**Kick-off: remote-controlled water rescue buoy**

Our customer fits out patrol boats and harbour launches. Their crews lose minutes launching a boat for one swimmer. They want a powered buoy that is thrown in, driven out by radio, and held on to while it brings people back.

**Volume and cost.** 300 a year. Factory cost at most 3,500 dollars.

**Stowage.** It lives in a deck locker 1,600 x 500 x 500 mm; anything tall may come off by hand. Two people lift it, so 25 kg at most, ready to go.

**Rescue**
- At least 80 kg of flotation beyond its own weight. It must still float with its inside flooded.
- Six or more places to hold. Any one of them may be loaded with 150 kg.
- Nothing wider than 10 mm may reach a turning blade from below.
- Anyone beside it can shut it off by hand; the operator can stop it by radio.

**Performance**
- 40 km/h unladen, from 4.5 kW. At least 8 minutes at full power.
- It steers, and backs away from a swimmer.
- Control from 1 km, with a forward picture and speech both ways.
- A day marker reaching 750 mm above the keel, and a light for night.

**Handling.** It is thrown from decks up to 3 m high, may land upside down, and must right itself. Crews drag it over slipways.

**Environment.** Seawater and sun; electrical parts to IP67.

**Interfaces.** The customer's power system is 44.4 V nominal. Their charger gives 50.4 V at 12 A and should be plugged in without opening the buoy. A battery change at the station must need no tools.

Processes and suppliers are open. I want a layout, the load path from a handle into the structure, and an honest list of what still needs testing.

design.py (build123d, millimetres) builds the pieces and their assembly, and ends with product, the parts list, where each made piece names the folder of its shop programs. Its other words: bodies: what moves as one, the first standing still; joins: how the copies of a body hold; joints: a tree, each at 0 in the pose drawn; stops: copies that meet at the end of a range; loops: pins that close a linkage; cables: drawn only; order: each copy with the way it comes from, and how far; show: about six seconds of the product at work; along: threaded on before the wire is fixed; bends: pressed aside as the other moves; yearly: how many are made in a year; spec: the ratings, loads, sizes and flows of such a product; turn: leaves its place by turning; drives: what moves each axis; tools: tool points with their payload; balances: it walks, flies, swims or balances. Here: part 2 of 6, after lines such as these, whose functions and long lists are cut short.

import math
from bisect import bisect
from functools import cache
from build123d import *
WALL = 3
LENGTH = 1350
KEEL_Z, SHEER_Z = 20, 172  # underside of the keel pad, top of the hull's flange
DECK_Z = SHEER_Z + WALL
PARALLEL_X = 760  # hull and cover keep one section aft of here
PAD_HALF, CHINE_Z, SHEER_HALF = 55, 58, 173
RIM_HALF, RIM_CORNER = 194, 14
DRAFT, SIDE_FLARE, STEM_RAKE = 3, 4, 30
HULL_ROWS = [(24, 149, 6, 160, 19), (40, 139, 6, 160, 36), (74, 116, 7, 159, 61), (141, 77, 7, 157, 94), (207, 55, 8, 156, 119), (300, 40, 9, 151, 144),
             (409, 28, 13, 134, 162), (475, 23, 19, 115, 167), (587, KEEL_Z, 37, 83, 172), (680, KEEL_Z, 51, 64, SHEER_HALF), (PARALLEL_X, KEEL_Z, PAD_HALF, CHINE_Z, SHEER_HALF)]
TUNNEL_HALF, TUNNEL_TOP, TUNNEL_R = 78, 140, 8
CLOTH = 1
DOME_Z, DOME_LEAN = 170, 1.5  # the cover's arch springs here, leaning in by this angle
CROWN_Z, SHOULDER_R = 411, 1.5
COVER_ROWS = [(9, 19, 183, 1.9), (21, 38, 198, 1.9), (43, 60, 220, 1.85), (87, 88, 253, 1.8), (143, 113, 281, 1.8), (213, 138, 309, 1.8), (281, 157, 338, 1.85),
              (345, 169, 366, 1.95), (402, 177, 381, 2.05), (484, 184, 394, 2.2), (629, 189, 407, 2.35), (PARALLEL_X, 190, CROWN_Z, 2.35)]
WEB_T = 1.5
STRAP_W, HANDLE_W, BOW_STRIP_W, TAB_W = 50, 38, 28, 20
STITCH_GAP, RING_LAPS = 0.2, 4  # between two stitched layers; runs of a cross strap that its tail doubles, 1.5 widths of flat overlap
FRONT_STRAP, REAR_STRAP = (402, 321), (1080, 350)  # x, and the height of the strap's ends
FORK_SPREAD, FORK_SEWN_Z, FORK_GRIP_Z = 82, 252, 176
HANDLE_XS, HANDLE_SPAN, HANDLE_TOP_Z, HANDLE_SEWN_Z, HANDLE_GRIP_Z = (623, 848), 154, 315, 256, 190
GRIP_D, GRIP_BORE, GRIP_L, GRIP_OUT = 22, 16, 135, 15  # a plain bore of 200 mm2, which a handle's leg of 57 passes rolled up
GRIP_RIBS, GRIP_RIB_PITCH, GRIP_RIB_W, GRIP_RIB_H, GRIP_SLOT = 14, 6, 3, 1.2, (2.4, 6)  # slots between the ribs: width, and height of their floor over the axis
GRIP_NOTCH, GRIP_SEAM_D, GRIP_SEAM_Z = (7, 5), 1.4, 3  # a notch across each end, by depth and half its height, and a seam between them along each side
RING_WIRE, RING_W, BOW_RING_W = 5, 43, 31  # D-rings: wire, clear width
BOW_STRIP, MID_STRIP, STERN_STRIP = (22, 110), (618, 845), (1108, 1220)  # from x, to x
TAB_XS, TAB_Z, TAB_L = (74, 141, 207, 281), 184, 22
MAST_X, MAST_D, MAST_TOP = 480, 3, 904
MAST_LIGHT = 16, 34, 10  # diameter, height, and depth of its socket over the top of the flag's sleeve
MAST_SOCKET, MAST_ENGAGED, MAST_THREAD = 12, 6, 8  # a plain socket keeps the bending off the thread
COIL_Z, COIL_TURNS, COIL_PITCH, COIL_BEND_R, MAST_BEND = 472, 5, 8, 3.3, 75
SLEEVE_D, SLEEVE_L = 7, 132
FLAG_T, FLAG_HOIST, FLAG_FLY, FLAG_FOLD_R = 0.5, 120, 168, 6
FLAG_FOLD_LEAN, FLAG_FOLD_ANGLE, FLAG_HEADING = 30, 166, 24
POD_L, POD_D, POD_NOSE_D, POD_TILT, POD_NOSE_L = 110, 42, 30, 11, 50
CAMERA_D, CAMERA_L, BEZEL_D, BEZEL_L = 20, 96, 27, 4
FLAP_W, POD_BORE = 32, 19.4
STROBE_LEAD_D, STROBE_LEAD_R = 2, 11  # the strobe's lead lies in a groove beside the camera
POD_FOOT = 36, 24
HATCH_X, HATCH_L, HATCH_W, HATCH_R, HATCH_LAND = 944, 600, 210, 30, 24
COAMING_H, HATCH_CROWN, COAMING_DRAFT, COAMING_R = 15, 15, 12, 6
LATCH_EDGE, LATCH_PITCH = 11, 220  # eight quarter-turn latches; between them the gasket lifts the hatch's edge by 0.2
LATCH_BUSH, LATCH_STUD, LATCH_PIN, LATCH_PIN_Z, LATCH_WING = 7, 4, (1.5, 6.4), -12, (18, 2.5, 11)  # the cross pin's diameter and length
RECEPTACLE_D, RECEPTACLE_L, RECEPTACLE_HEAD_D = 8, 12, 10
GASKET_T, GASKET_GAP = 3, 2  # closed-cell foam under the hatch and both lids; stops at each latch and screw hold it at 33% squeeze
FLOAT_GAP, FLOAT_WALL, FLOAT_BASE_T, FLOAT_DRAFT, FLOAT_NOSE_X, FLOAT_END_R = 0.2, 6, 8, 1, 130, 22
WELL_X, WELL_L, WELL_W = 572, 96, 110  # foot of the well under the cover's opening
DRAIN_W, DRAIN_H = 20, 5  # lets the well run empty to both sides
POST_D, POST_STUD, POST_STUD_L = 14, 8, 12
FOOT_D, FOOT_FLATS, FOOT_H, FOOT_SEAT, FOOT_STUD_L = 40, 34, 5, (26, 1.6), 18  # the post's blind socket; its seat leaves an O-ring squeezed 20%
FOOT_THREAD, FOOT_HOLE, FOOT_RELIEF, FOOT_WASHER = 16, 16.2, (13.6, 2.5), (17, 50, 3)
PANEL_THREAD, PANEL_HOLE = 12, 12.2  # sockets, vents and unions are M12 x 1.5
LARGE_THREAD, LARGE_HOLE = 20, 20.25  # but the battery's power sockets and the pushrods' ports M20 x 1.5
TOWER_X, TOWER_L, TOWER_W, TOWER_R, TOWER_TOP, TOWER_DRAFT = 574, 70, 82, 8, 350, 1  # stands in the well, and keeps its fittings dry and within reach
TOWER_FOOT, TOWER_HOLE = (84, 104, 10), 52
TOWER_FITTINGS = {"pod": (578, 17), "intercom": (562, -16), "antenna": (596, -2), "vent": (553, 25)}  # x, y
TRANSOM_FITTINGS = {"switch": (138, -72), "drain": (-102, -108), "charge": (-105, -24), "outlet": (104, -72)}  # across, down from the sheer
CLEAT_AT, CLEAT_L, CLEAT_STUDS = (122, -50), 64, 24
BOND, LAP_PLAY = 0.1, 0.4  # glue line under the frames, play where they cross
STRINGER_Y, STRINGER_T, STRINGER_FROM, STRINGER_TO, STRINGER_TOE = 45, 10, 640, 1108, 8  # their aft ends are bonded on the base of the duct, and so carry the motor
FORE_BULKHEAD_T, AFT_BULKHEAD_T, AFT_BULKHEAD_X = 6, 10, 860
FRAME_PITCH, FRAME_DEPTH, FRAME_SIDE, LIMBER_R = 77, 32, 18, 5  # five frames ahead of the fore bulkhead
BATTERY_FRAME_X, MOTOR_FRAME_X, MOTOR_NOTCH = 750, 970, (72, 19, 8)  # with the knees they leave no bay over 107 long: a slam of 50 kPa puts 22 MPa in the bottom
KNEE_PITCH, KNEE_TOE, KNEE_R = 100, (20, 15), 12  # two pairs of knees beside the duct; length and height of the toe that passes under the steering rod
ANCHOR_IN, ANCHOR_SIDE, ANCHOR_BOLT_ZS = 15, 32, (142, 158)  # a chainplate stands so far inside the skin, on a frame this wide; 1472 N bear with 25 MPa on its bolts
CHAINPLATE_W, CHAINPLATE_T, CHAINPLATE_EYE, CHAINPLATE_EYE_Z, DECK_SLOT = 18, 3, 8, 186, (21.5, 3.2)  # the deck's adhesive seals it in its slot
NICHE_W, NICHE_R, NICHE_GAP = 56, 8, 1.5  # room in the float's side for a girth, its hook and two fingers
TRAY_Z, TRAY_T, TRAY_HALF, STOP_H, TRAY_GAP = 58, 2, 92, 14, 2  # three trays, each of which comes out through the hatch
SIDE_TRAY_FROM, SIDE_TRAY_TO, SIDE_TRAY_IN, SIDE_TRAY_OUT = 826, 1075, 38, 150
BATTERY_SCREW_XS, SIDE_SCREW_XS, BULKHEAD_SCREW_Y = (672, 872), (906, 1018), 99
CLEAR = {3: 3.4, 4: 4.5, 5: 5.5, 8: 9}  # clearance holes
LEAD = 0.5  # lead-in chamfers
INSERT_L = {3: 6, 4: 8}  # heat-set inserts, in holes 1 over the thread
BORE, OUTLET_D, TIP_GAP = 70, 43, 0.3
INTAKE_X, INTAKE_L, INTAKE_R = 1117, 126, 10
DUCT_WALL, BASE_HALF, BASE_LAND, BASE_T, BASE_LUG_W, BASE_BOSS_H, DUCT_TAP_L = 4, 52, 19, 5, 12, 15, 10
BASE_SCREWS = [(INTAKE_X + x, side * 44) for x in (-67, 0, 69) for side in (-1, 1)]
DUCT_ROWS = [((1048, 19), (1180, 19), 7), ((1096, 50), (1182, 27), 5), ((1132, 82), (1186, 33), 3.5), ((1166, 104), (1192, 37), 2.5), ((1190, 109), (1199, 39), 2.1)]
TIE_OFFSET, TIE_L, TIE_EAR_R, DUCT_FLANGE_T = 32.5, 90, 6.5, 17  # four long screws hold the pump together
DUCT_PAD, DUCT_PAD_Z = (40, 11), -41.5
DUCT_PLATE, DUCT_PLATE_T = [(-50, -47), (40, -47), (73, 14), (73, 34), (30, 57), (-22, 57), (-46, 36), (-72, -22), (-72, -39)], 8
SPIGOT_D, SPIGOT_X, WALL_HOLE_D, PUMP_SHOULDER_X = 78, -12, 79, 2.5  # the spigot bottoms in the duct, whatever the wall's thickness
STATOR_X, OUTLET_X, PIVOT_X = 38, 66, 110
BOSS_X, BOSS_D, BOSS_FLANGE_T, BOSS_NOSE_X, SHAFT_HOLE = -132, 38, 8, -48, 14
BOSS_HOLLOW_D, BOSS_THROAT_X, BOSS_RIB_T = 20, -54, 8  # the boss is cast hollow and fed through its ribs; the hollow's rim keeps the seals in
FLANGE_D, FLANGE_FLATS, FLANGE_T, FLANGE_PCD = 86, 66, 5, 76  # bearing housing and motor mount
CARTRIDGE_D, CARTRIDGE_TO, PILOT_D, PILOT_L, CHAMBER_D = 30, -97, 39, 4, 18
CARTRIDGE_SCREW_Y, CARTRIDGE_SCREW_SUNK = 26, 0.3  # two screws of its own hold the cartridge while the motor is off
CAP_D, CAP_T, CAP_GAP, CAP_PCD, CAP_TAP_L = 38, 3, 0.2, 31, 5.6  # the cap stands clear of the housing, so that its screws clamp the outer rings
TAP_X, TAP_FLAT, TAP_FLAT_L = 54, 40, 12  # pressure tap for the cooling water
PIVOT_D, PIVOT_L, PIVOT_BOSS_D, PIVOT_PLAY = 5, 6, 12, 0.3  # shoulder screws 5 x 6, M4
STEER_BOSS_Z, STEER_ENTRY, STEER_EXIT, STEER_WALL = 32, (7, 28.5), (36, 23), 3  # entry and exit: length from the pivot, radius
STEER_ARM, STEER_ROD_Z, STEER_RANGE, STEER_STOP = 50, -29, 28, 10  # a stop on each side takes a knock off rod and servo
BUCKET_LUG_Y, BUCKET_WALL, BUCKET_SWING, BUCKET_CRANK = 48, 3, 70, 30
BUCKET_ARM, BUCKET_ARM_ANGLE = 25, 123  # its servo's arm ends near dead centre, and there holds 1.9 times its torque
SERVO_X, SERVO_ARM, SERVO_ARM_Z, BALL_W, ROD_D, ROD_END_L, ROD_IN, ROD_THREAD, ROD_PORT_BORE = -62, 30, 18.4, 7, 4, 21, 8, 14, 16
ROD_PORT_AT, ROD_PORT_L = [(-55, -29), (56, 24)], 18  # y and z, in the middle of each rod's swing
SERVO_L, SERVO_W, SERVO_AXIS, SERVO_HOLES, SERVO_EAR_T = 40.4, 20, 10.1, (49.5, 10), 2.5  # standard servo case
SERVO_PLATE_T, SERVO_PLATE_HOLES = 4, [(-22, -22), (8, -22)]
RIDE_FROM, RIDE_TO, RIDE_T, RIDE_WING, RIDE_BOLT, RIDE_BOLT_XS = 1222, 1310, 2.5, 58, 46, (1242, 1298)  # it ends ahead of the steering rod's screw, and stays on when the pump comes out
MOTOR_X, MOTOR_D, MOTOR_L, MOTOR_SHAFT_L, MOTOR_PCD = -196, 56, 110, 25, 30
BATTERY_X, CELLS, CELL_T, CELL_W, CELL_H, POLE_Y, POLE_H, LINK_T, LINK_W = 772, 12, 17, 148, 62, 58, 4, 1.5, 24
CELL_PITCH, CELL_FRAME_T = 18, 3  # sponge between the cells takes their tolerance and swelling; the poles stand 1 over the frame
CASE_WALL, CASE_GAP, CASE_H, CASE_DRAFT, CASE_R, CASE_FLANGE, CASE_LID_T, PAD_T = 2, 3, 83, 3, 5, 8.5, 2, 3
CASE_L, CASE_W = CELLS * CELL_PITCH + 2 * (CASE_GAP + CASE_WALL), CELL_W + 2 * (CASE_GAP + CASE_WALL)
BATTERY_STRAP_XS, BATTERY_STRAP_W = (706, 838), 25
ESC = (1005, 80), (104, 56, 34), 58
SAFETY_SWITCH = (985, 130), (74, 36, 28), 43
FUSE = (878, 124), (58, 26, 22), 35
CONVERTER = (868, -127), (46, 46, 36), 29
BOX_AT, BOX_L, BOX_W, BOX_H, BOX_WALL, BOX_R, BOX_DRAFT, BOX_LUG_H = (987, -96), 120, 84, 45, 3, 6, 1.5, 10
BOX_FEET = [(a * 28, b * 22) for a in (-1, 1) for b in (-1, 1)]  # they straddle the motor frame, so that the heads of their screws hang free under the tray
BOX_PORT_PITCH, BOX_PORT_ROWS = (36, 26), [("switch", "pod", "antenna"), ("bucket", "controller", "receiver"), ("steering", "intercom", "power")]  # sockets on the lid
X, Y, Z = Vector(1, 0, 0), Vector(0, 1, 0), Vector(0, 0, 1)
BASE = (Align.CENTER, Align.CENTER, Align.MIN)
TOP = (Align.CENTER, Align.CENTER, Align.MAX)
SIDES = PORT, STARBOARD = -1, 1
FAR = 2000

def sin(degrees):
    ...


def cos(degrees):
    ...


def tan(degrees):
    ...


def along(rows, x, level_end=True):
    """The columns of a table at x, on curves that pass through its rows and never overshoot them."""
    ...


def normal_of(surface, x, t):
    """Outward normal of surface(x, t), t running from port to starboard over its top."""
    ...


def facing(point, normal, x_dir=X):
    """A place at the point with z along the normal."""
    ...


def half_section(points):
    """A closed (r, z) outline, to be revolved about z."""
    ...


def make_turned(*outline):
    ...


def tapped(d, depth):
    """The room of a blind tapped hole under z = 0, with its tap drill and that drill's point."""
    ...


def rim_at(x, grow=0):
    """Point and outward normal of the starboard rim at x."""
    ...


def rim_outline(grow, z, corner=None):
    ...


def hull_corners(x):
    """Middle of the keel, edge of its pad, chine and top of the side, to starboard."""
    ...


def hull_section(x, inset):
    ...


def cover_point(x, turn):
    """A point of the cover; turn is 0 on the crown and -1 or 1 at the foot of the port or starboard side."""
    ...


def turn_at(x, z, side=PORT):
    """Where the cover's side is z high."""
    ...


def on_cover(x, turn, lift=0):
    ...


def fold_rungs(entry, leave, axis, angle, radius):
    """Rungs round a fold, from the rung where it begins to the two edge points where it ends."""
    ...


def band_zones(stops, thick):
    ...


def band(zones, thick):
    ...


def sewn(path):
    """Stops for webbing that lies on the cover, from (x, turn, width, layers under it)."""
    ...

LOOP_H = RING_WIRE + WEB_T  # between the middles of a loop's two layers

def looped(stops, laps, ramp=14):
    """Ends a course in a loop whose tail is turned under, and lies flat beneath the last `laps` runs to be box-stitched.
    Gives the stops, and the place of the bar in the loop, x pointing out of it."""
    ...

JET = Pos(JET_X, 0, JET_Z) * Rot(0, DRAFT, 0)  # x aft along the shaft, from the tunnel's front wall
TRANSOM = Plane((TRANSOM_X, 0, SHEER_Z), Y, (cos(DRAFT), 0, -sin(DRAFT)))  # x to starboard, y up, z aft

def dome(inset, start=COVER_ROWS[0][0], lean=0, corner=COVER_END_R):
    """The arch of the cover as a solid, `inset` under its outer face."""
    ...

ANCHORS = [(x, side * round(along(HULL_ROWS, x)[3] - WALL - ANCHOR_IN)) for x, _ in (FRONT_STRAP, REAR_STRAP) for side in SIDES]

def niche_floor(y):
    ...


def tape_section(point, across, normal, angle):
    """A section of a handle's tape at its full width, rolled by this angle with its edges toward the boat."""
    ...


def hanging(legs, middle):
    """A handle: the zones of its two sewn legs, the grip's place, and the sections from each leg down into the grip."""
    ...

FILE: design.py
def make_handle(legs, grip, bights):
    """Legs, bights and the roll in the grip, joined end to end. Where the two ends of the tape meet, they are cut on the slant."""
    middle = (legs[0][0][0][0][0] + legs[1][0][0][0][1]) / 2
    lengths = [band(zones, WEB_T).split(Plane(middle + X * (way * STITCH_GAP), z_dir=X * way)) for zones, way in zip(legs, (-1, 1))]
    lengths += [loft([tape_section(*row) for row in rows], clean=False) for rows in bights]
    lengths += [extrude(tape_section(*bights[0][-1]), (bights[1][-1][0] - bights[0][-1][0]).length, dir=Plane(grip).x_dir)]
    joints = [tape_section(*rows[k]).center(CenterOf.MASS) for rows in bights for k in (0, -1)]
    skin = [face for length in lengths for face in length.faces() if min((face.center(CenterOf.MASS) - joint).length for joint in joints) > STITCH_GAP]
    with BuildPart() as handle:
        add(Solid(Shell(skin)), clean=False)
    return handle.part


@cache
def fork_handle(x, end_z, side):
    legs = []
    for way in (-1, 1):
        top, crotch = turn_at(x, end_z, side) - side * 0.1, turn_at(x + way * 26, end_z - 3, side)
        foot = turn_at(x + way * FORK_SPREAD, FORK_SEWN_Z, side)
        knee = (x + way * (26 + FORK_SPREAD) / 2, (crotch + foot) / 2, HANDLE_W, 0.2)
        legs.append(sewn([(x + way * 4, top, HANDLE_W, 0), (x + way * 26, crotch, HANDLE_W, 0), knee, (x + way * FORK_SPREAD, foot, HANDLE_W, 0.4)]))
    return hanging(legs, Vector(x, side * rim_at(x, GRIP_OUT)[0].Y, FORK_GRIP_Z))


def make_port_bow_handle():
    return make_handle(*fork_handle(*FRONT_STRAP, PORT))


def make_starboard_bow_handle():
    return make_handle(*fork_handle(*FRONT_STRAP, STARBOARD))


def make_stern_handle():
    return make_handle(*fork_handle(*REAR_STRAP, PORT))


@cache
def side_handle():
    x = HANDLE_XS[1]
    heights = (HANDLE_TOP_Z, (HANDLE_TOP_Z + HANDLE_SEWN_Z) / 2, HANDLE_SEWN_Z)
    legs = [sewn([(x + way * HANDLE_SPAN / 2, turn_at(x, z), HANDLE_W, 0) for z in heights]) for way in (-1, 1)]
    return hanging(legs, Vector(x, -RIM_HALF - GRIP_OUT, HANDLE_GRIP_Z))


def make_side_handle():
    return make_handle(*side_handle())


def across_boat(x):
    """Takes what is drawn to port about x over to starboard."""
    return Pos(x, 0, 0) * Rot(0, 0, 180) * Pos(-x, 0, 0)


def side_handle_place(x, side):
    """Moves the side handle, drawn at the second of its stations, to x on that side."""
    def seat(at):
        a, b, c, d = (cover_point(leg, turn_at(leg, z, side)) for z in (HANDLE_TOP_Z - 10, HANDLE_SEWN_Z + 10) for leg in (at - HANDLE_SPAN / 2, at + HANDLE_SPAN / 2))
        return facing((a + b + c + d) / 4, (d - a).cross(b - c), b + d - a - c)

    return seat(x) * seat(HANDLE_XS[1]).inverse() * (across_boat(HANDLE_XS[1]) if side == STARBOARD else Location())


def make_grip():
    with BuildPart() as grip:
        with BuildSketch(Plane((0, 0, 0), Z, X)):
            Circle(GRIP_D / 2)
        extrude(amount=GRIP_L / 2, both=True)
        chamfer(grip.edges().filter_by(GeomType.CIRCLE), 1)
        with BuildSketch(*[Plane.YZ.offset((k - GRIP_RIBS / 2) * GRIP_RIB_PITCH + GRIP_RIB_W / 2) for k in range(GRIP_RIBS)]):
            with Locations((0, GRIP_RIB_H + 2)):
                Circle(GRIP_D / 2 - 2)
        extrude(amount=GRIP_RIB_W)  # finger ribs along the top
        with Locations((0, 0, GRIP_SLOT[1])):
            with GridLocations(GRIP_RIB_PITCH, 0, GRIP_RIBS - 1, 1):
                Box(GRIP_SLOT[0], GRIP_D, GRIP_D, align=BASE, mode=Mode.SUBTRACT)
        with BuildSketch(Plane.XZ):
            with Locations(*[(way * GRIP_L / 2, GRIP_SEAM_Z / 2) for way in (-1, 1)]):
                Ellipse(*GRIP_NOTCH)
        extrude(amount=GRIP_D, both=True, mode=Mode.SUBTRACT)
        with BuildSketch(Plane.YZ):
            with Locations(*[(side * math.sqrt(GRIP_D**2 / 4 - GRIP_SEAM_Z**2), GRIP_SEAM_Z) for side in SIDES]):
                Circle(GRIP_SEAM_D / 2)
        extrude(amount=GRIP_L / 2, both=True, mode=Mode.SUBTRACT)
        with BuildSketch(Plane((0, 0, 0), Z, X)):
            Circle(GRIP_BORE / 2)
        extrude(amount=GRIP_L / 2, both=True, mode=Mode.SUBTRACT)
    return grip.part


def make_d_ring(clear):
    """The bar lies along y, the bow points to +x."""
    half, corner = (clear + RING_WIRE) / 2, RING_WIRE * 0.7
    with BuildPart() as ring:
        with BuildLine() as path:
            line = FilletPolyline((2 * corner, half), (0, half), (0, -half), (2 * corner, -half), radius=corner)
            ThreePointArc(line @ 1, (2 * corner + half, 0), line @ 0)
        with BuildSketch(Plane.XZ):
            Circle(RING_WIRE / 2)
        sweep(path=path.wire())
    return ring.part


@cache
def end_strip(start, end, width):
    """Zones of a doubled strip along the crown that ends in a loop at x = end, and the place of its ring."""
    toward = math.copysign(1, end - start)
    stops, ring = looped(sewn([(x, 0, width, 0) for x in (start, (start + end - toward * 30) / 2, end - toward * 30, end)]), 3)
    return band_zones(stops, WEB_T), ring


@cache
def middle_strip():
    """Zones of the strip that is pleated round the middle ring, and that ring's place."""
    start, end = MID_STRIP
    middle = (start + end) / 2
    fore, aft = (sewn([(x, 0, HANDLE_W, 0) for x in xs]) for xs in ((start, middle - 55, middle - LOOP_H / 2), (middle + LOOP_H / 2, end)))
    foot = Vector(fore[-1][0].X, 0, max(fore[-1][0].Z, aft[0][0].Z))
    pleat = [(foot, -X), (foot + Z * LOOP_H, Z), (foot + (X + Z) * LOOP_H, X), (foot + X * LOOP_H, aft[0][1])]
    return band_zones(fore[:-1] + [(*stop, HANDLE_W) for stop in pleat] + aft[1:], WEB_T), Pos(foot + (X + Z) * (LOOP_H / 2)) * Rot(0, -1, 0)


def make_bow_strip():
    return band(end_strip(*BOW_STRIP[::-1], BOW_STRIP_W)[0], WEB_T)


def make_middle_strip():
    return band(middle_strip()[0], WEB_T)


def make_stern_strip():
    return band(end_strip(*STERN_STRIP, HANDLE_W)[0], WEB_T)


@cache
def tab():
    """Zones of a bungee tab that lies on z = 0 along x, and the place of the cord in it."""
    stops, cord = looped([(Vector(x, 0, WEB_T / 2), Z, TAB_W) for x in (0, TAB_L)], 1, 8)
    return band_zones(stops, WEB_T), cord


def make_tab():
    return band(tab()[0], WEB_T)


def tab_place(x, side):
    foot, head = (cover_point(x, turn_at(x, z, side)) for z in (TAB_Z, TAB_Z + TAB_L - 2))
    return facing(foot, normal_of(cover_point, x, turn_at(x, TAB_Z + TAB_L / 2, side)), head - foot) * Pos(0, 0, 0.4)


# ---------------------------------------------------------------- mast, flag and pod

MAST_FOOT = round(cover_point(MAST_X, 0).Z) - 4 - MAST_SOCKET - MAST_ENGAGED
COIL_R = COIL_BEND_R * (1 + math.sqrt(2))
# bends of the mast above its foot: (turn about the wire, angle, radius, pitch)
MAST_BENDS = [(0, 90, COIL_BEND_R, 0), (90, 135, COIL_BEND_R, 0), (0, 360 * COIL_TURNS, COIL_R, COIL_PITCH), (0, 135, COIL_BEND_R, 0), (90, 90, COIL_BEND_R, 0)]
MAST_FEEDS = COIL_Z - COIL_BEND_R - MAST_FOOT, MAST_TOP - COIL_Z - COIL_TURNS * COIL_PITCH - COIL_BEND_R


def make_mast():
    point, heading, toward = Z * MAST_FEEDS[0], Z, X
    coil = [point]
    for turn, angle, radius, pitch in MAST_BENDS:
        toward = toward.rotate(Axis((0, 0, 0), heading), turn)
        axis, steps = Axis((0, 0, 0), heading.cross(toward)), round(angle / 30)
        centre = point + toward * radius
        coil += [centre - toward.rotate(axis, angle * k / steps) * radius + axis.direction * (pitch * angle * k / steps / 360) for k in range(1, steps + 1)]
        point, heading, toward = coil[-1], heading.rotate(axis, angle), toward.rotate(axis, angle)
    with BuildPart() as mast:
        with BuildLine() as path:
            Line((0, 0, 0), coil[0])
            spring = Edge.make_spline(coil, [Z, Z], scale=False)
            add([spring.trim(k / 28, (k + 1) / 28) for k in range(28)])
            Line(point, point + Z * MAST_FEEDS[1])
        with BuildSketch():
            Circle(MAST_D / 2)
        sweep(path=path.wire())
    return mast.part


def make_mast_light():
    """Its socket is glued over the flag's sleeve, which ends level with the mast's tip."""
    (d, high, socket), bore = MAST_LIGHT, SLEEVE_D / 2 + 0.1
    return make_turned((bore, 0), (d / 2, 0), (d / 2, high - 3), (d / 2 - 3, high), (0, high), (0, socket), (bore, socket))


def make_flag_sleeve():
    with BuildPart() as sleeve:
        Cylinder(SLEEVE_D / 2, SLEEVE_L, align=TOP)
        Hole(MAST_D / 2 + 0.1)
    return sleeve.part


@cache
def flag_zones():
    """The flag hangs in one slanting fold. Its hoist runs down z from the origin and wraps a quarter of the sleeve."""
    axis, radius = Vector(-sin(FLAG_FOLD_LEAN), 0, cos(FLAG_FOLD_LEAN)), FLAG_FOLD_R + FLAG_T / 2
    angle, arc = FLAG_FOLD_ANGLE, math.radians(FLAG_FOLD_ANGLE) * radius / cos(FLAG_FOLD_LEAN)
    hoist = (Vector(0, 0, 0), Z * -FLAG_HOIST, -Y)
    entry = (X * 5, hoist[1] + X * (5 + FLAG_HOIST * tan(FLAG_FOLD_LEAN)), -Y)
    rungs = fold_rungs(entry, [point + X * arc for point in entry[:2]], axis, angle, radius)
    fly = X.rotate(Axis((0, 0, 0), axis), angle)
    tips = [end + fly * (FLAG_FLY - begin.X - arc) for begin, end in zip(entry[:2], rungs[-1])]
    wrap = (SLEEVE_D + FLAG_T) / 2
    edge, start = ((*(point - Vector(wrap, wrap + back, 0) for point in hoist[:2]), X) for back in (1.5, 0))
    return [([edge, start], None), (fold_rungs(start, hoist[:2], Z, -90, wrap), (Z, -90, wrap)), ([hoist, entry], None), (rungs, (axis, angle, radius)), ([rungs[-1], (*tips, rungs[-1][2])], None)]


def make_flag():
    return band(flag_zones(), FLAG_T)


POD_SEAT = on_cover(FRONT_STRAP[0], 0, WEB_T)
POD = Pos(POD_SEAT) * Rot(0, -POD_TILT, 0) * Pos(-POD_NOSE_L, 0, POD_D / 2 - 0.6) * Rot(0, 90, 0)  # z aft along the pod, from its nose
POD_CABLE_D = 7


def pod_body():
    """A barrel with a cuff at its nose."""
    nose, r = POD_NOSE_D / 2, POD_D / 2
    with BuildPart() as body:
        with BuildSketch(Plane.XZ):
            with BuildLine():
                Polyline((nose - 1, 13), (nose, 12), (nose, 0), (0, 0), (0, POD_L), (r - 10, POD_L))
                Spline((nose - 1, 13), (r - 3, 28), (r, POD_NOSE_L), tangents=((0.3, 1), (0, 1)))
                Line((r, POD_NOSE_L), (r, POD_L - 10))
                RadiusArc((r, POD_L - 10), (r - 10, POD_L), -10)
            make_face()
        revolve(axis=Axis.Z)
    return body.part


def pod_room():
    """For the camera, its cable and the strobe's lead"""
    with BuildPart() as room:
        Cylinder(POD_BORE / 2, CAMERA_L, align=BASE)
        with BuildSketch():
            Circle(POD_CABLE_D / 2 + 0.5)
            SlotCenterPoint((0, STROBE_LEAD_R / 2), (0, STROBE_LEAD_R), STROBE_LEAD_D + 0.4)
        extrude(amount=POD_L)
    return room.part


def make_pod_sleeve():
    with BuildPart() as sleeve:
        add(pod_body())
        with BuildSketch(Plane((POD_D / 2, 0, POD_NOSE_L), Z, -X)):  # the foot on the strap
            RectangleRounded(*POD_FOOT, 3)
        extrude(amount=POD_D / 4, taper=-5)
        add(pod_room(), mode=Mode.SUBTRACT)
    return sleeve.part


def make_camera():
    with BuildPart() as camera:
        Cylinder(CAMERA_D / 2, CAMERA_L, align=BASE)
        Cylinder(CAMERA_D / 2 - 1, BEZEL_L - 1, align=TOP)  # front glass
    return camera.part


def make_strobe_ring():
    with BuildPart() as ring:
        Cylinder(BEZEL_D / 2, BEZEL_L, align=TOP)
        chamfer(ring.edges().sort_by(Axis.Z)[0], 0.8)
        Hole(CAMERA_D / 2 - 1)
    return ring.part


@cache
def flap_zones():
    """A hook-and-loop flap over the back of the pod, its free end standing up to port."""
    r = POD_D / 2 + WEB_T / 2
    stop = lambda turn, reach, normal: (Vector(-reach * cos(turn), reach * sin(turn), POD_L - 10 - FLAP_W / 2), Vector(-cos(normal), sin(normal), 0), FLAP_W)
    return band_zones([stop(100, r / cos(30), 70), stop(40, r / cos(30), 10), stop(-38, r / cos(48), 10)], WEB_T)


def make_pod_flap():
    return band(flap_zones(), WEB_T)


# ---------------------------------------------------------------- places inside the hull


def axial(x):
    """On the shaft, z pointing aft along it and -x up."""
    return JET * Pos(x, 0, 0) * Rot(0, 90, 0)


def pointing(point, way, x_dir=None):
    """A place at the point with z along the way."""
    return (Plane(origin=point, z_dir=way) if x_dir is None else Plane(point, x_dir, way)).location


def on_tower(name):
    return Pos(*TOWER_FITTINGS[name], TOWER_TOP) * Rot(0, 0, 90)


def on_transom(across, up):
    return TRANSOM.location * Pos(across, up, 0)


def behind(place, wall):
    """On the far side of a wall, facing the other way."""
    return place * Pos(0, 0, -wall) * Rot(180, 0, 0)


FLOOR_Z = KEEL_Z + WALL
DEADRISE = math.degrees(math.atan2(CHINE_Z - KEEL_Z, SHEER_HALF - (SHEER_Z - CHINE_Z) * tan(SIDE_FLARE) - PAD_HALF))
TIES = [(a * TIE_OFFSET, b * TIE_OFFSET) for a in (-1, 1) for b in (-1, 1)]
FLANGE_HOLES = [(FLANGE_PCD / 2 * cos(a), FLANGE_PCD / 2 * sin(a)) for a in range(45, 360, 90)]
MOTOR_HOLES = [(MOTOR_PCD / 2 * cos(a), MOTOR_PCD / 2 * sin(a)) for a in range(45, 360, 90)]
CAP_HOLES = [(CAP_PCD / 2 * cos(a), CAP_PCD / 2 * sin(a)) for a in range(45, 360, 90)]
CARTRIDGE_HOLES = [(0, side * CARTRIDGE_SCREW_Y) for side in SIDES]
RIDE_BOLTS = [Pos(x, side * PAD_HALF, KEEL_Z) * Rot(side * DEADRISE, 0, 0) * Pos(0, side * RIDE_BOLT, 0) * Rot(180, 0, 0) for side in SIDES for x in RIDE_BOLT_XS]  # z out of the bottom
CLEATS = [on_transom(side * CLEAT_AT[0], CLEAT_AT[1]) for side in SIDES]
STOP_SWITCHES = [on_transom(side * TRANSOM_FITTINGS["switch"][0], TRANSOM_FITTINGS["switch"][1]) for side in SIDES[::-1]]  # starboard, port

CLEAT_BOLTS = [cleat * Pos(side * CLEAT_STUDS / 2, 0, 0) for cleat in CLEATS for side in SIDES]
WATER_UNION = JET * pointing((0, -52, TAP_FLAT + 7), X, Y)

# the two linkages, in the pump's frame
BALL_Z = SERVO_ARM_Z + BALL_W / 2  # of a servo's rod end, above its ears
CRANK_ANGLE = 90 + BUCKET_SWING / 2
CRANK_X, CRANK_Z = BUCKET_CRANK * cos(CRANK_ANGLE), BUCKET_CRANK * sin(CRANK_ANGLE)
ARM_TIP = Vector(BUCKET_ARM * cos(BUCKET_ARM_ANGLE), BUCKET_ARM * sin(BUCKET_ARM_ANGLE), BALL_Z)
STEER_PIN = pointing((PIVOT_X, -STEER_ARM, STEER_ROD_Z), -Z, X)
BUCKET_PIN = pointing((PIVOT_X + CRANK_X, BUCKET_LUG_Y + PIVOT_L + BALL_W / 2, CRANK_Z), Y, X)
STEER_SERVO = pointing((SERVO_X, -STEER_ARM - SERVO_ARM, STEER_ROD_Z + BALL_Z), -Z, X)
BUCKET_SERVO = pointing((SERVO_X + CRANK_X - ARM_TIP.X, BUCKET_PIN.position.Y + BALL_Z, CRANK_Z - ARM_TIP.Y), -Y, X)
SERVOS, SERVO_ARMS = [STEER_SERVO, BUCKET_SERVO], [STEER_SERVO * Rot(0, 0, -90), BUCKET_SERVO * Rot(0, 0, BUCKET_ARM_ANGLE)]
ARM_PINS = [STEER_SERVO * Pos(0, -SERVO_ARM, BALL_Z), BUCKET_SERVO * Pos(ARM_TIP)]
PINS = [ARM_PINS[0], STEER_PIN, ARM_PINS[1], BUCKET_PIN]  # z points to the screw's head
ROD_L = PIVOT_X - SERVO_X - 2 * (ROD_END_L - ROD_IN)
ROD_PORTS = [pointing((0, y, z), X, Y) for y, z in ROD_PORT_AT]
ROD_OFFSETS = [(pin.position.Y - y, pin.position.Z - z) for pin, (y, z) in zip((STEER_PIN, BUCKET_PIN), ROD_PORT_AT)]
SERVO_MIDDLE = SERVO_AXIS - SERVO_L / 2
SERVO_EARS = [(SERVO_MIDDLE + a * SERVO_HOLES[0] / 2, b * SERVO_HOLES[1] / 2) for a in (-1, 1) for b in (-1, 1)]
PIVOTS = [pointing(Z * (side * STEER_BOSS_Z), Z * side, X) for side in SIDES] + [pointing(Y * (side * BUCKET_LUG_Y), Y * side, X) for side in SIDES]
PIVOT = JET * Pos(PIVOT_X, 0, 0)

# mouths of the duct's tapped holes, in the pump's frame
BASE_SEATS = [JET.inverse() * Pos(x, y, FLOOR_Z) * Rot(180, 0, 0) for x, y in BASE_SCREWS]
FLANGE_SEATS = [pointing((BOSS_X, y, z), -X) for y, z in FLANGE_HOLES]
CARTRIDGE_SEATS = [pointing((BOSS_X, y, z), -X) for z, y in CARTRIDGE_HOLES]
SERVO_SEATS = [servo * Pos(x, y, 0) * Rot(180, 0, 0) for servo in SERVOS for x, y in SERVO_PLATE_HOLES]
TIE_SEATS = [pointing((-WALL, y, z), X) for y, z in TIES]

TRAY_TOP = TRAY_Z + TRAY_T
STRINGER_SCREWS = [(x, side * STRINGER_Y) for side in SIDES for x in BATTERY_SCREW_XS + SIDE_SCREW_XS]
BULKHEAD_SCREWS = [(AFT_BULKHEAD_X, side * BULKHEAD_SCREW_Y) for side in SIDES]
BATTERY_SCREWS = [(x, y) for x, y in STRINGER_SCREWS if x in BATTERY_SCREW_XS]
SIDE_SCREWS = [(x, y) for x, y in STRINGER_SCREWS if x in SIDE_SCREW_XS] + BULKHEAD_SCREWS
UNIT_SCREWS = [(x + way * reach, y) for (x, y), _, reach in (ESC, SAFETY_SWITCH, FUSE, CONVERTER) for way in (-1, 1)]
BATTERY = Pos(BATTERY_X, 0, TRAY_TOP + PAD_T)
CELL_XS = [(k - (CELLS - 1) / 2) * CELL_PITCH for k in range(CELLS)]
BOX = Pos(*BOX_AT, TRAY_TOP)
BOX_SCREWS = [(a * (BOX_L / 2 - 12), b * (BOX_W / 2 + 3)) for a in (-1, 0, 1) for b in (-1, 1)]
BOX_PORTS = {name: ((k - 1) * BOX_PORT_PITCH[0], (j - 1) * BOX_PORT_PITCH[1]) for j, row in enumerate(BOX_PORT_ROWS) for k, name in enumerate(row)}
LATCHES = [(HATCH_X + k * LATCH_PITCH, side * (HATCH_W / 2 + LATCH_EDGE)) for side in SIDES for k in (-1, 0, 1)]
LATCHES += [(HATCH_X + way * (HATCH_L / 2 + LATCH_EDGE), 0) for way in (-1, 1)]


def hull_holes():
    """Each drilled hole of the hull: its place on the outer face, z pointing out, and its diameter."""
    holes = [(axial(0), WALL_HOLE_D), (WATER_UNION, PANEL_HOLE)]
    holes += [(axial(0) * Pos(*tie), CLEAR[5]) for tie in TIES] + [(JET * port, LARGE_HOLE) for port in ROD_PORTS]
    holes += [(on_transom(*at), PANEL_HOLE) for at in TRANSOM_FITTINGS.values()] + [(STOP_SWITCHES[1], PANEL_HOLE)]
    return holes + [(place, CLEAR[4]) for place in CLEAT_BOLTS + RIDE_BOLTS + [Pos(x, y, KEEL_Z) * Rot(180, 0, 0) for x, y in BASE_SCREWS]]


# ---------------------------------------------------------------- deck, hatch, float and frames


def tub(length, width, corner, height, draft, edge, inset=0):
    """A drafted, rounded block from z = 0 up, of these sizes at its top; `inset` under the outer face."""
    grow = height * tan(draft) - inset / cos(draft)
    with BuildPart() as block:
        with BuildSketch():
            RectangleRounded(length + 2 * grow, width + 2 * grow, corner + grow)
        extrude(amount=height - inset, taper=draft)
        fillet(block.edges().group_by(Axis.Z)[-1], edge - inset)
    return block.part


def coaming(inset):
    return Pos(HATCH_X, 0, SHEER_Z) * tub(HATCH_L + 2 * HATCH_LAND, HATCH_W + 2 * HATCH_LAND, HATCH_R + HATCH_LAND, COAMING_H + WALL, COAMING_DRAFT, COAMING_R, inset)


DECK_HOLES = [(MAST_X, 0, FOOT_HOLE), (TOWER_X, 0, TOWER_HOLE)]


def make_deck():
    with BuildPart() as deck:
        extrude(rim_outline(0, SHEER_Z), WALL, dir=Z)
        add(coaming(0))
        add(coaming(WALL), mode=Mode.SUBTRACT)
        with BuildSketch(Plane.XY.offset(SHEER_Z)):
            with Locations((HATCH_X, 0)):
                RectangleRounded(HATCH_L, HATCH_W, HATCH_R)
            with Locations(*LATCHES):
                Circle(RECEPTACLE_D / 2)
            with Locations(*ANCHORS):
                SlotOverall(*DECK_SLOT, rotation=90)
            for x, y, d in DECK_HOLES:
                with Locations((x, y)):
                    Circle(d / 2)
        extrude(amount=2 * COAMING_H, mode=Mode.SUBTRACT)
    return deck.part


def tower_body(inset):
    return tub(TOWER_L, TOWER_W, TOWER_R, TOWER_TOP - DECK_Z, TOWER_DRAFT, WALL + 1, inset)


def tower_holes():
    with BuildPart() as holes:
        with Locations(*[(x - TOWER_X, y, TOWER_TOP - DECK_Z) for x, y in TOWER_FITTINGS.values()]):
            Cylinder(PANEL_HOLE / 2, WALL, align=TOP)
    return holes.part


def make_tower():
    """Bonded on the deck over the way for its cables, so that it is part of the dry hull."""
    with BuildPart() as tower:
        with BuildSketch():
            RectangleRounded(*TOWER_FOOT)
        extrude(amount=WALL)
        add(tower_body(0))
        add([tower_body(WALL), tower_holes()], mode=Mode.SUBTRACT)
    return tower.part


def hatch_outline(margin, hole):
    with BuildSketch() as outline:
        RectangleRounded(HATCH_L + 2 * margin, HATCH_W + 2 * margin, HATCH_R + margin)
        with Locations(*[(x - HATCH_X, y) for x, y in LATCHES]):
            Circle(hole / 2, mode=Mode.SUBTRACT)
    return outline.sketch


def hatch_crown(inset):
    return tub(HATCH_L - 6, HATCH_W - 6, HATCH_R, HATCH_CROWN + WALL, COAMING_DRAFT, COAMING_R + 2, inset)


def make_hatch():
    with BuildPart() as hatch:
        extrude(hatch_outline(HATCH_LAND - 2, LATCH_BUSH), WALL)
        add(hatch_crown(0))
        add(hatch_crown(WALL), mode=Mode.SUBTRACT)
    return hatch.part


def make_hatch_gasket():
    with BuildPart() as gasket:
        extrude(hatch_outline(HATCH_LAND - 4.5, RECEPTACLE_HEAD_D + 0.2), GASKET_T)
        with BuildSketch():
            RectangleRounded(HATCH_L, HATCH_W, HATCH_R)
        extrude(amount=GASKET_T, mode=Mode.SUBTRACT)
    return gasket.part


def hatch_room(grow):
    margin = HATCH_LAND + 3 + grow
    return Pos(HATCH_X, 0, DECK_Z - 1) * tub(HATCH_L + 2 * margin, HATCH_W + 2 * margin, HATCH_R + margin, COAMING_H + HATCH_CROWN + 8 + grow, 5, 6 + grow)


def float_dome(inset=0, start=COVER_ROWS[0][0]):
    return dome(CLOTH + FLOAT_GAP + inset, start, DOME_LEAN, FLOAT_END_R)


def float_shafts(grow):
    """The well under the cover's opening, the hole for the mast post and the niches for the girths, all widening upward."""
    with BuildPart() as shafts:
        with BuildSketch(Plane.XY.offset(DECK_Z - 1)):
            with Locations((WELL_X, 0)):
                RectangleRounded(WELL_L + 2 * grow, WELL_W + 2 * grow, 16 + grow)
            with Locations((MAST_X, 0)):
                Circle(POST_D / 2 + 0.5 + grow)
            for x, y in ANCHORS:
                floor, mouth = niche_floor(y) - grow, RIM_HALF + NICHE_R
                with Locations((x, math.copysign(floor + mouth, y) / 2)):
                    RectangleRounded(NICHE_W + 2 * grow, mouth - floor, NICHE_R + grow)
        extrude(amount=CROWN_Z - DECK_Z + 4, taper=-FLOAT_DRAFT)
    return shafts.part


@cache
def float_room():
    """Inside the skin, aft of the solid nose."""
    with BuildPart() as room:
        add(float_dome(FLOAT_WALL, FLOAT_NOSE_X - FLOAT_WALL - CLOTH - 2))
        split(bisect_by=Plane((FLOAT_NOSE_X + 2, 0, DOME_Z), Y, (cos(FLOAT_DRAFT), 0, -sin(FLOAT_DRAFT))))
        add(float_shafts(FLOAT_WALL), mode=Mode.SUBTRACT)
    return room.part


@cache
def float_parting():
    """All that lies under the glued seam between the float and its base."""
    with BuildPart() as under:
        with Locations((0, 0, DECK_Z + FLOAT_BASE_T)):
            Box(LENGTH, 2 * RIM_HALF + 20, 40, align=(Align.MIN, Align.CENTER, Align.MAX))
        add(hatch_room(FLOAT_BASE_T))
    return under.part


def make_float():
    with BuildPart() as shell:
        add(float_dome())
        for room in (float_parting(), float_shafts(0), float_room()):
            add(room, mode=Mode.SUBTRACT)
    return shell.part


def make_float_core():
    """Poured into the upturned skin; it rises against the base and leaves no air."""
    with BuildPart() as core:
        add(float_room())
        add(float_parting(), mode=Mode.SUBTRACT)
    return core.part


def float_recess():
    """Over the mast's foot."""
    with BuildPart() as recess:
        with Locations((MAST_X, 0, DECK_Z - 1)):
            Cone(FOOT_D / 2 + 1.5, FOOT_D / 2 + 1, FOOT_H + 2, align=BASE)
    return recess.part


def float_drain():
    with BuildPart() as drain:
        with BuildSketch(Plane.XZ):
            with Locations((WELL_X, DECK_Z - 1)):
                Trapezoid(DRAIN_W, DRAIN_H + 1, 80, align=(Align.CENTER, Align.MIN))
        extrude(amount=RIM_HALF, both=True)
    return drain.part


def make_float_base():
    with BuildPart() as base:
        add(float_dome())
        split(bisect_by=Plane.XY.offset(DECK_Z))
        add(float_parting(), mode=Mode.INTERSECT)
        for room in (hatch_room(0), float_shafts(0), float_drain(), float_recess()):
            add(room, mode=Mode.SUBTRACT)
    return base.part


POST_L = MAST_FOOT + MAST_ENGAGED + MAST_SOCKET - DECK_Z - FOOT_H
POST_TAP_L, POST_RELIEF, SOCKET_D = MAST_SOCKET + MAST_ENGAGED + 1, (6, 2.5), MAST_D + 0.1


def make_mast_post():
    r, stud, neck = POST_D / 2, POST_STUD / 2, POST_RELIEF[0] / 2
    with BuildPart() as post:
        revolve(half_section([(0, -POST_STUD_L), (stud - 1, -POST_STUD_L), (stud, 1 - POST_STUD_L), (stud, -POST_RELIEF[1]), (neck, -POST_RELIEF[1]), (neck, 0), (r, 0), (r, POST_L - 2), (r - 2, POST_L), (0, POST_L)]), Axis.Z)
        with Locations((0, 0, POST_L)):
            add(tapped(MAST_D, POST_TAP_L), mode=Mode.SUBTRACT)
            Hole(SOCKET_D / 2, MAST_SOCKET)
    return post.part


FOOT_TAP_L = POST_STUD_L + 1


def make_mast_foot():
    """Shuts the deck's hole; the post is screwed into it from outside. The deck's top is z = 0."""
    stud, neck, seat = FOOT_THREAD / 2, FOOT_RELIEF[0] / 2, FOOT_SEAT[0] / 2
    with BuildPart() as foot:
        revolve(half_section([(0, -FOOT_STUD_L), (stud - 1, -FOOT_STUD_L), (stud, 1 - FOOT_STUD_L), (stud, -FOOT_RELIEF[1]), (neck, -FOOT_RELIEF[1]), (neck, 0), (seat, 0), (seat, FOOT_SEAT[1]),
                              (FOOT_D / 2, FOOT_SEAT[1]), (FOOT_D / 2, FOOT_H), (0, FOOT_H)]), Axis.Z)
        Box(FOOT_FLATS, FOOT_FLATS, FAR, mode=Mode.INTERSECT)
        with Locations((0, 0, FOOT_H)):
            add(tapped(POST_STUD, FOOT_TAP_L), mode=Mode.SUBTRACT)
    return foot.part


def floor_at(x, y):
    """Height of the hull's inner face."""
    _, pad, chine, _ = hull_corners(x)
    slope = (chine.Z - pad.Z) / (chine.Y - pad.Y)
    return max(pad.Z + WALL, pad.Z + (y - pad.Y) * slope + WALL * math.hypot(1, slope))


STRINGER_SEATS = [Location((x, TRAY_Z, STRINGER_T / 2), (-90, 0, 0)) for x in BATTERY_SCREW_XS + SIDE_SCREW_XS]
BULKHEAD_SEATS = [Location((y, TRAY_Z, AFT_BULKHEAD_T / 2), (-90, 0, 0)) for _, y in BULKHEAD_SCREWS]
INSERT_HOLE_L = INSERT_L[4] + 3
FLOOR_XS = {BATTERY_FRAME_X: FORE_BULKHEAD_T, AFT_BULKHEAD_X: AFT_BULKHEAD_T, MOTOR_FRAME_X: AFT_BULKHEAD_T}  # and their thicknesses
LAP_Z = (FLOOR_Z + TRAY_Z) / 2  # these three are halved over the stringers, so that their upper edges, which a slam stretches, run through


def insert_holes(seats):
    return [seat * make_turned((0, 0), (2.5, 0), (2.5, -INSERT_HOLE_L), (0, -INSERT_HOLE_L - 2.5 / tan(59))) for seat in seats]


def make_stringer():
    """Drawn flat: y is up in the boat. Its aft end steps up onto the duct's base, and over the first lug there."""
    outer, step, seat = STRINGER_Y + STRINGER_T / 2, INTAKE_X - INTAKE_L / 2 - BASE_LAND - LAP_PLAY, FLOOR_Z + BASE_T + BOND
    with BuildPart() as stringer:
        with BuildSketch():
            Polygon((STRINGER_FROM, floor_at(STRINGER_FROM, outer) + 2 * BOND), (STRINGER_FROM + 70, FLOOR_Z + BOND), (step, FLOOR_Z + BOND), (step, seat), (STRINGER_TO, seat),
                    (STRINGER_TO, seat + STRINGER_TOE), (SIDE_TRAY_TO, TRAY_Z), (STRINGER_FROM, TRAY_Z), align=None)
            with Locations((BASE_SCREWS[0][0], FLOOR_Z)):
                RectangleRounded(BASE_LUG_W + 2, 2 * BASE_BOSS_H + 2, 2, mode=Mode.SUBTRACT)
            for x, thick in FLOOR_XS.items():
                with Locations((x, LAP_Z)):
                    Rectangle(thick + LAP_PLAY, TRAY_Z, align=(Align.CENTER, Align.MIN), mode=Mode.SUBTRACT)
            with Locations(*[(x, TRAY_Z) for x in BATTERY_STRAP_XS]):
                Rectangle(BATTERY_STRAP_W + 3, 6, mode=Mode.SUBTRACT)
            with Locations(*[(x - 4 * LIMBER_R, FLOOR_Z) for x in FLOOR_XS]):
                Circle(LIMBER_R, mode=Mode.SUBTRACT)  # limber holes
        extrude(amount=STRINGER_T)
        add(insert_holes(STRINGER_SEATS), mode=Mode.SUBTRACT)
    return stringer.part


def frame_outline(x):
    """The hull's inner section at x, laid flat, with a limber hole over the keel."""
    with BuildSketch() as outline:
        add(Plane.YZ.offset(x).to_local_coords(hull_section(x, WALL + BOND)))
        with Locations((0, FLOOR_Z)):
            Circle(LIMBER_R, mode=Mode.SUBTRACT)
    return outline.sketch


def make_fore_bulkhead():
    with BuildPart() as bulkhead:
        with BuildSketch():
            add(frame_outline(STRINGER_FROM - FORE_BULKHEAD_T))
            with Locations((0, SHEER_Z - BOND)):
                Rectangle(FAR, SHEER_Z, align=(Align.CENTER, Align.MIN), mode=Mode.SUBTRACT)
                RectangleRounded(HATCH_W + 2 * HATCH_LAND + 14, 170, 40, mode=Mode.SUBTRACT)
        extrude(amount=FORE_BULKHEAD_T)
    return bulkhead.part


FRAME_XS = [ANCHORS[0][0] + CHAINPLATE_T / 2 + k * FRAME_PITCH for k in range(-2, 3)]
KNEE_XS = [ANCHORS[-1][0] + CHAINPLATE_T / 2 + k * KNEE_PITCH for k in range(2)]


def make_bow_frame(x, anchors=()):
    """Runs from the deck down one side, over the keel and up the other; it is wider where it takes chainplates."""
    section = Plane.YZ.offset(x).to_local_coords(hull_section(x, WALL + BOND))
    with BuildSketch() as opening:
        with Locations((0, FRAME_DEPTH)):
            add(section)
        Rectangle(2 * (along(HULL_ROWS, x)[3] - WALL - (ANCHOR_SIDE if anchors else FRAME_SIDE)), FAR, mode=Mode.INTERSECT)
    with BuildPart() as frame:
        with BuildSketch():
            add(section)
            add(opening.sketch, mode=Mode.SUBTRACT)
            with Locations((0, SHEER_Z - BOND)):
                Rectangle(FAR, SHEER_Z, align=(Align.CENTER, Align.MIN), mode=Mode.SUBTRACT)
            with Locations((0, floor_at(x, 0))):
                Circle(8, mode=Mode.SUBTRACT)  # limber hole
            for _, y in anchors:
                with Locations(*[(y, z) for z in ANCHOR_BOLT_ZS]):
                    Circle(CLEAR[5] / 2, mode=Mode.SUBTRACT)
        extrude(amount=FORE_BULKHEAD_T, dir=Z)
    return frame.part


def make_first_frame():
    return make_bow_frame(FRAME_XS[0])


def make_second_frame():
    return make_bow_frame(FRAME_XS[1])


def make_third_frame():
    return make_bow_frame(FRAME_XS[2], ANCHORS[:2])


def make_fourth_frame():
    return make_bow_frame(FRAME_XS[3])


def make_fifth_frame():
    return make_bow_frame(FRAME_XS[4])


def floor_outline(x, top):
    """A frame at x up to this height, notched for the stringers."""
    with BuildSketch() as outline:
        add(frame_outline(x - FLOOR_XS[x] / 2))
        Rectangle(FAR, 2 * top, mode=Mode.INTERSECT)
        with Locations(*[(side * STRINGER_Y, LAP_Z) for side in SIDES]):
            Rectangle(STRINGER_T + LAP_PLAY, TRAY_Z, align=(Align.CENTER, Align.MAX), mode=Mode.SUBTRACT)
    return outline.sketch


def make_battery_frame():
    """Passes under the battery's tray, and up both sides to the deck."""
    side, heel = SHEER_HALF - WALL - FRAME_SIDE, SHEER_HALF - WALL - ANCHOR_SIDE
    edge = [(TRAY_HALF + KNEE_R, TRAY_Z), (heel, TRAY_Z + FRAME_SIDE), (side, DECK_Z + KNEE_R)]
    with BuildSketch() as opening:
        Polygon(*edge, *[(-y, z) for y, z in edge[::-1]], align=None)
        fillet(opening.vertices(), KNEE_R)
    with BuildPart() as frame:
        with BuildSketch():
            add(floor_outline(BATTERY_FRAME_X, SHEER_Z - BOND))
            add(opening.sketch, mode=Mode.SUBTRACT)
        extrude(amount=FORE_BULKHEAD_T, dir=Z)
    return frame.part


def make_aft_bulkhead():
    """Under the side trays it runs out into the round of the chine."""
    with BuildPart() as bulkhead:
        with BuildSketch():
            add(floor_outline(AFT_BULKHEAD_X, TRAY_Z))
            Rectangle(2 * (SIDE_TRAY_OUT + TRAY_GAP), FAR, mode=Mode.INTERSECT)
        extrude(amount=AFT_BULKHEAD_T, dir=Z)
        add(insert_holes(BULKHEAD_SEATS), mode=Mode.SUBTRACT)
    return bulkhead.part


def make_motor_frame():
    """Like the aft bulkhead; its notch clears the water jacket, and lets the shaft's cartridge be drawn."""
    with BuildPart() as frame:
        with BuildSketch():
            add(floor_outline(MOTOR_FRAME_X, TRAY_Z))
            Rectangle(2 * (SIDE_TRAY_OUT + TRAY_GAP), FAR, mode=Mode.INTERSECT)
            with Locations((0, TRAY_Z)):
                RectangleRounded(*MOTOR_NOTCH, mode=Mode.SUBTRACT)
        extrude(amount=AFT_BULKHEAD_T, dir=Z)
    return frame.part


def make_knee():
    """Drawn to starboard: from the duct's base over the chine to the deck. The forward pair takes the chainplates."""
    toe, (toe_l, toe_h), inner = BASE_HALF + LAP_PLAY, KNEE_TOE, SHEER_HALF - WALL - ANCHOR_SIDE
    deep = [(y, floor_at(PARALLEL_X, y) + FRAME_DEPTH) for y in (toe + 2 * toe_l, inner)]
    with BuildSketch() as room:
        Polygon((toe, 0), (RIM_HALF, 0), (RIM_HALF, SHEER_Z - BOND), (inner, SHEER_Z - BOND), *deep[::-1], (toe + toe_l, FLOOR_Z + toe_h + 2), (toe, FLOOR_Z + toe_h), align=None)
        fillet(room.vertices().filter_by(lambda v: v.X > toe + 1 and FLOOR_Z < v.Y < TUNNEL_TOP), KNEE_R)
    with BuildPart() as knee:
        with BuildSketch():
            add(frame_outline(PARALLEL_X))
            add(room.sketch, mode=Mode.INTERSECT)
            with Locations(*[(ANCHORS[-1][1], z) for z in ANCHOR_BOLT_ZS]):
                Circle(CLEAR[5] / 2, mode=Mode.SUBTRACT)
        extrude(amount=FORE_BULKHEAD_T, dir=Z)
    return knee.part


def make_chainplate():
    """Drawn flat: y is up in the boat. Its eye stands over the deck."""
    low = ANCHOR_BOLT_ZS[0]
    with BuildPart() as plate:
        with BuildSketch():
            with Locations((0, (low + CHAINPLATE_EYE_Z) / 2)):
                SlotCenterToCenter(CHAINPLATE_EYE_Z - low, CHAINPLATE_W, rotation=90)
            with Locations(*[(0, z) for z in ANCHOR_BOLT_ZS]):
                Circle(CLEAR[5] / 2, mode=Mode.SUBTRACT)
            with Locations((0, CHAINPLATE_EYE_Z)):
                Circle(CHAINPLATE_EYE / 2, mode=Mode.SUBTRACT)
        extrude(amount=CHAINPLATE_T)
    return plate.part


STOP_X = CASE_L / 2 + 1  # the battery's end stops, each side of its middle
CLINCH_HOLE = 5.4


def tray_floor():
    """The battery tray's flat part, between the bends of its two stops."""
    with BuildSketch() as floor:
        with Locations((BATTERY_X, 0)):
            Rectangle(2 * (STOP_X - TRAY_T), 2 * TRAY_HALF)
        with Locations(*BATTERY_SCREWS):
            Circle(CLEAR[4] / 2, mode=Mode.SUBTRACT)
        with Locations(*[(BATTERY_X + k * 68, 0) for k in (-1, 0, 1)]):
            Circle(26, mode=Mode.SUBTRACT)
    return floor.sketch


def make_tray():
    with BuildPart() as tray:
        extrude(tray_floor(), TRAY_T, dir=Z)
        for way in (-1, 1):
            with BuildSketch(Plane((BATTERY_X + way * (STOP_X - TRAY_T), 0, 0), X * way, -Y * way)):
                with Locations((0, 2 * TRAY_T)):
                    Circle(2 * TRAY_T)
                    Circle(TRAY_T, mode=Mode.SUBTRACT)
                    Rectangle(2 * TRAY_T, 2 * TRAY_T, align=(Align.MIN, Align.MAX), mode=Mode.INTERSECT)
                with Locations((TRAY_T, 2 * TRAY_T)):
                    Rectangle(TRAY_T, STOP_H - 2 * TRAY_T, align=Align.MIN)
            extrude(amount=TRAY_HALF, both=True)
    return tray.part


def make_side_tray(side):
    """Lies beside the motor, and reaches forward past the battery's aft end."""
    step_x, step_y = BATTERY_X + STOP_X + TRAY_T + TRAY_GAP, TRAY_HALF + TRAY_GAP
    corners = [(step_x, SIDE_TRAY_IN), (SIDE_TRAY_TO, SIDE_TRAY_IN), (SIDE_TRAY_TO, SIDE_TRAY_OUT), (SIDE_TRAY_FROM, SIDE_TRAY_OUT), (SIDE_TRAY_FROM, step_y), (step_x, step_y)]
    feet = [(BOX_AT[0] + x, BOX_AT[1] + y) for x, y in BOX_FEET]
    with BuildPart() as tray:
        with BuildSketch() as outline:
            Polygon(*[(x, side * y) for x, y in corners[::side]], align=None)
            fillet(outline.vertices(), 3)
            for holes, d in ((SIDE_SCREWS, CLEAR[4]), (UNIT_SCREWS, CLINCH_HOLE), (feet, CLEAR[3])):
                for hole in (hole for hole in holes if hole[1] * side > 0):
                    with Locations(hole):
                        Circle(d / 2, mode=Mode.SUBTRACT)
        extrude(amount=TRAY_T)
    return tray.part


def make_port_tray():
    return make_side_tray(PORT)


def make_starboard_tray():
    return make_side_tray(STARBOARD)


# ---------------------------------------------------------------- intake, grate and ride plate


def duct_edge(roof, floor, fullness, grow, side):
    """Half a section of the intake, from its floor round one side to its roof."""
    middle, chord = (roof + floor) / 2, roof - floor
    points = []
    for k in range(13):
        a, b = -cos(15 * k), sin(15 * k)
        reach = (abs(a) ** fullness + abs(b) ** fullness) ** (1 / fullness)
        slant = chord.length / BORE if a > 0 else 1  # the roof meets the first sections at a shallow angle
        points.append(middle + chord.normalized() * (a / reach * (chord.length / 2 + grow * slant)) + Y * (side * b / reach * (BORE / 2 + grow)))
    return Edge.make_spline(points, [Y * side, Y * -side], parameters=list(range(13)))


def duct_body(grow):
    """The water's way from the keel to the pump, in the pump's frame."""
    inside = lambda x, z: (JET.inverse() * Pos(x, 0, z)).position
    rows = [(inside(*roof), inside(*floor), fullness) for roof, floor, fullness in DUCT_ROWS] + [(Z * (BORE / 2), Z * (-BORE / 2), 2)]
    halves = [[duct_edge(*row, grow, side) for row in rows] for side in SIDES]
    walls = [face for edges in halves for face in Shell.make_loft([Wire(edge) for edge in edges]).faces()]
    return Solid(Shell(walls + [Face(Wire([half[end] for half in halves])) for end in (0, -1)])).fix()


DUCT_FLOOR = Plane(JET.inverse() * Pos(INTAKE_X, 0, FLOOR_Z))
CARTRIDGE_FLOOR = CARTRIDGE_TO + 0.5


def duct_boss():
    """Carries the shaft through the roof, faired into the stream."""
    with BuildPart() as boss:
        with BuildSketch():
            Polygon((BOSS_X, 0), (BOSS_NOSE_X, 0), (BOSS_NOSE_X, SHAFT_HOLE / 2 + 3), (CARTRIDGE_TO + 5, BOSS_D / 2), (BOSS_X, BOSS_D / 2), align=None)
        revolve(axis=Axis.X)
    return boss.part

@cache
def duct_block(stock=0):
    """The outside of the casting, with `stock` on the three faces that are machined."""
    with BuildPart() as duct:
        add(duct_body(DUCT_WALL))
        split(bisect_by=Plane.YZ.offset(-WALL - DUCT_FLANGE_T / 2), keep=Keep.BOTTOM)
        split(bisect_by=DUCT_FLOOR.offset(BASE_T / 2))
        with BuildSketch(DUCT_FLOOR.offset(-stock)):
            RectangleRounded(INTAKE_L + 2 * BASE_LAND, 2 * BASE_HALF, 8)
        extrude(amount=BASE_T + stock)
        with BuildSketch(DUCT_FLOOR):  # lugs for the grate's screws
            with Locations(*[(x - INTAKE_X, 0) for x, y in BASE_SCREWS if y > 0]):
                RectangleRounded(BASE_LUG_W, 2 * BASE_HALF - 3, 4)
        extrude(amount=BASE_BOSS_H)
        with BuildSketch(Plane.YZ.offset(stock - WALL)) as plate:  # flange on the tunnel's wall
            Polygon(*DUCT_PLATE, align=None)
            fillet(plate.vertices(), 10)
        extrude(amount=-DUCT_PLATE_T - stock)
        with BuildSketch(Plane.YZ.offset(stock - WALL)):  # block for the socket and the tie screws
            RectangleRounded(SPIGOT_D + 8, SPIGOT_D + 8, SPIGOT_D / 2 + 4 - TIE_OFFSET)
            with Locations((0, DUCT_PAD_Z)):  # pad for the gate
                Rectangle(*DUCT_PAD)
        extrude(amount=-DUCT_FLANGE_T - stock)
        with BuildSketch(DUCT_FLOOR):  # fills the lip
            with Locations((INTAKE_L / 2 + 7, 0)):
                Rectangle(18, BORE + 2)
        extrude(amount=20)
        with BuildSketch(DUCT_FLOOR):  # joins the last lugs to the flange
            with Locations((INTAKE_L / 2 + BASE_LAND - 1, 0)):
                Rectangle(10, SPIGOT_D + 10, align=(Align.MAX, Align.CENTER))
        extrude(amount=BASE_BOSS_H)
        with BuildSketch(Plane.YZ.offset(BOSS_X - stock)):  # flange for the bearing housing and motor
            RectangleRounded(FLANGE_FLATS, FLANGE_FLATS, 6)
        extrude(amount=BOSS_FLANGE_T + stock)
        with Locations((BOSS_X + 2, 0, 2 - FLANGE_FLATS / 2)):  # its foot on the roof
            Box(BOSS_FLANGE_T - 2, FLANGE_FLATS - 14, 18, align=(Align.MIN, Align.CENTER, Align.MAX))
        with BuildSketch(Plane.XZ):  # ribs over and under the shaft's boss
            Polygon((BOSS_X + 3, -46), (-80, -30), (-62, 12), (BOSS_X + 3, FLANGE_FLATS / 2 - 2), align=None)
        extrude(amount=BOSS_RIB_T / 2, both=True)
        with Locations(*SERVO_SEATS[:2]):  # lugs for the steering servo
            Cylinder(5, 8, align=TOP)
            Box(10, 44, 8, align=(Align.CENTER, Align.MIN, Align.MAX))
        with Locations(*SERVO_SEATS[2:]):  # pillars for the bucket servo
            Cylinder(5.5, 56, align=TOP)
        add(duct_boss())
    return duct.part


@cache
def duct_passage():
    return duct_body(0) - duct_boss()


def make_intake_duct():
    with BuildPart() as duct:
        add(duct_block())
        add(duct_passage(), mode=Mode.SUBTRACT)
        with Locations(pointing((BOSS_X, 0, 0), -X)):
            CounterBoreHole(SHAFT_HOLE / 2, CARTRIDGE_D / 2, CARTRIDGE_FLOOR - BOSS_X, BOSS_NOSE_X - BOSS_X + 1)
            Cone(CARTRIDGE_D / 2 - LEAD, CARTRIDGE_D / 2 + LEAD, 2 * LEAD, align=TOP, mode=Mode.SUBTRACT)
        with Locations(pointing((CARTRIDGE_FLOOR, 0, 0), X)):  # the boss's hollow
            Cone(BOSS_HOLLOW_D / 2, SHAFT_HOLE / 2, BOSS_THROAT_X - CARTRIDGE_FLOOR, align=BASE, mode=Mode.SUBTRACT)
        with Locations(pointing((SPIGOT_X, 0, 0), X)):
            Cylinder(SPIGOT_D / 2, -SPIGOT_X, align=BASE, mode=Mode.SUBTRACT)
        with Locations(pointing((-WALL, 0, 0), X)):
            Cone(SPIGOT_D / 2, SPIGOT_D / 2 + 2 * LEAD, 2 * LEAD, align=TOP, mode=Mode.SUBTRACT)
        with Locations(*ROD_PORTS):
            Cylinder(LARGE_THREAD / 2, WALL + DUCT_PLATE_T, align=TOP, mode=Mode.SUBTRACT)
        with Locations(*FLANGE_SEATS, *CARTRIDGE_SEATS, *SERVO_SEATS[:2]):
            Cylinder(2, BOSS_FLANGE_T, align=TOP, mode=Mode.SUBTRACT)
        add([seat * tapped(4, DUCT_TAP_L) for seat in BASE_SEATS + SERVO_SEATS[2:]] + [seat * tapped(5, DUCT_TAP_L + 1) for seat in TIE_SEATS], mode=Mode.SUBTRACT)
    return duct.part
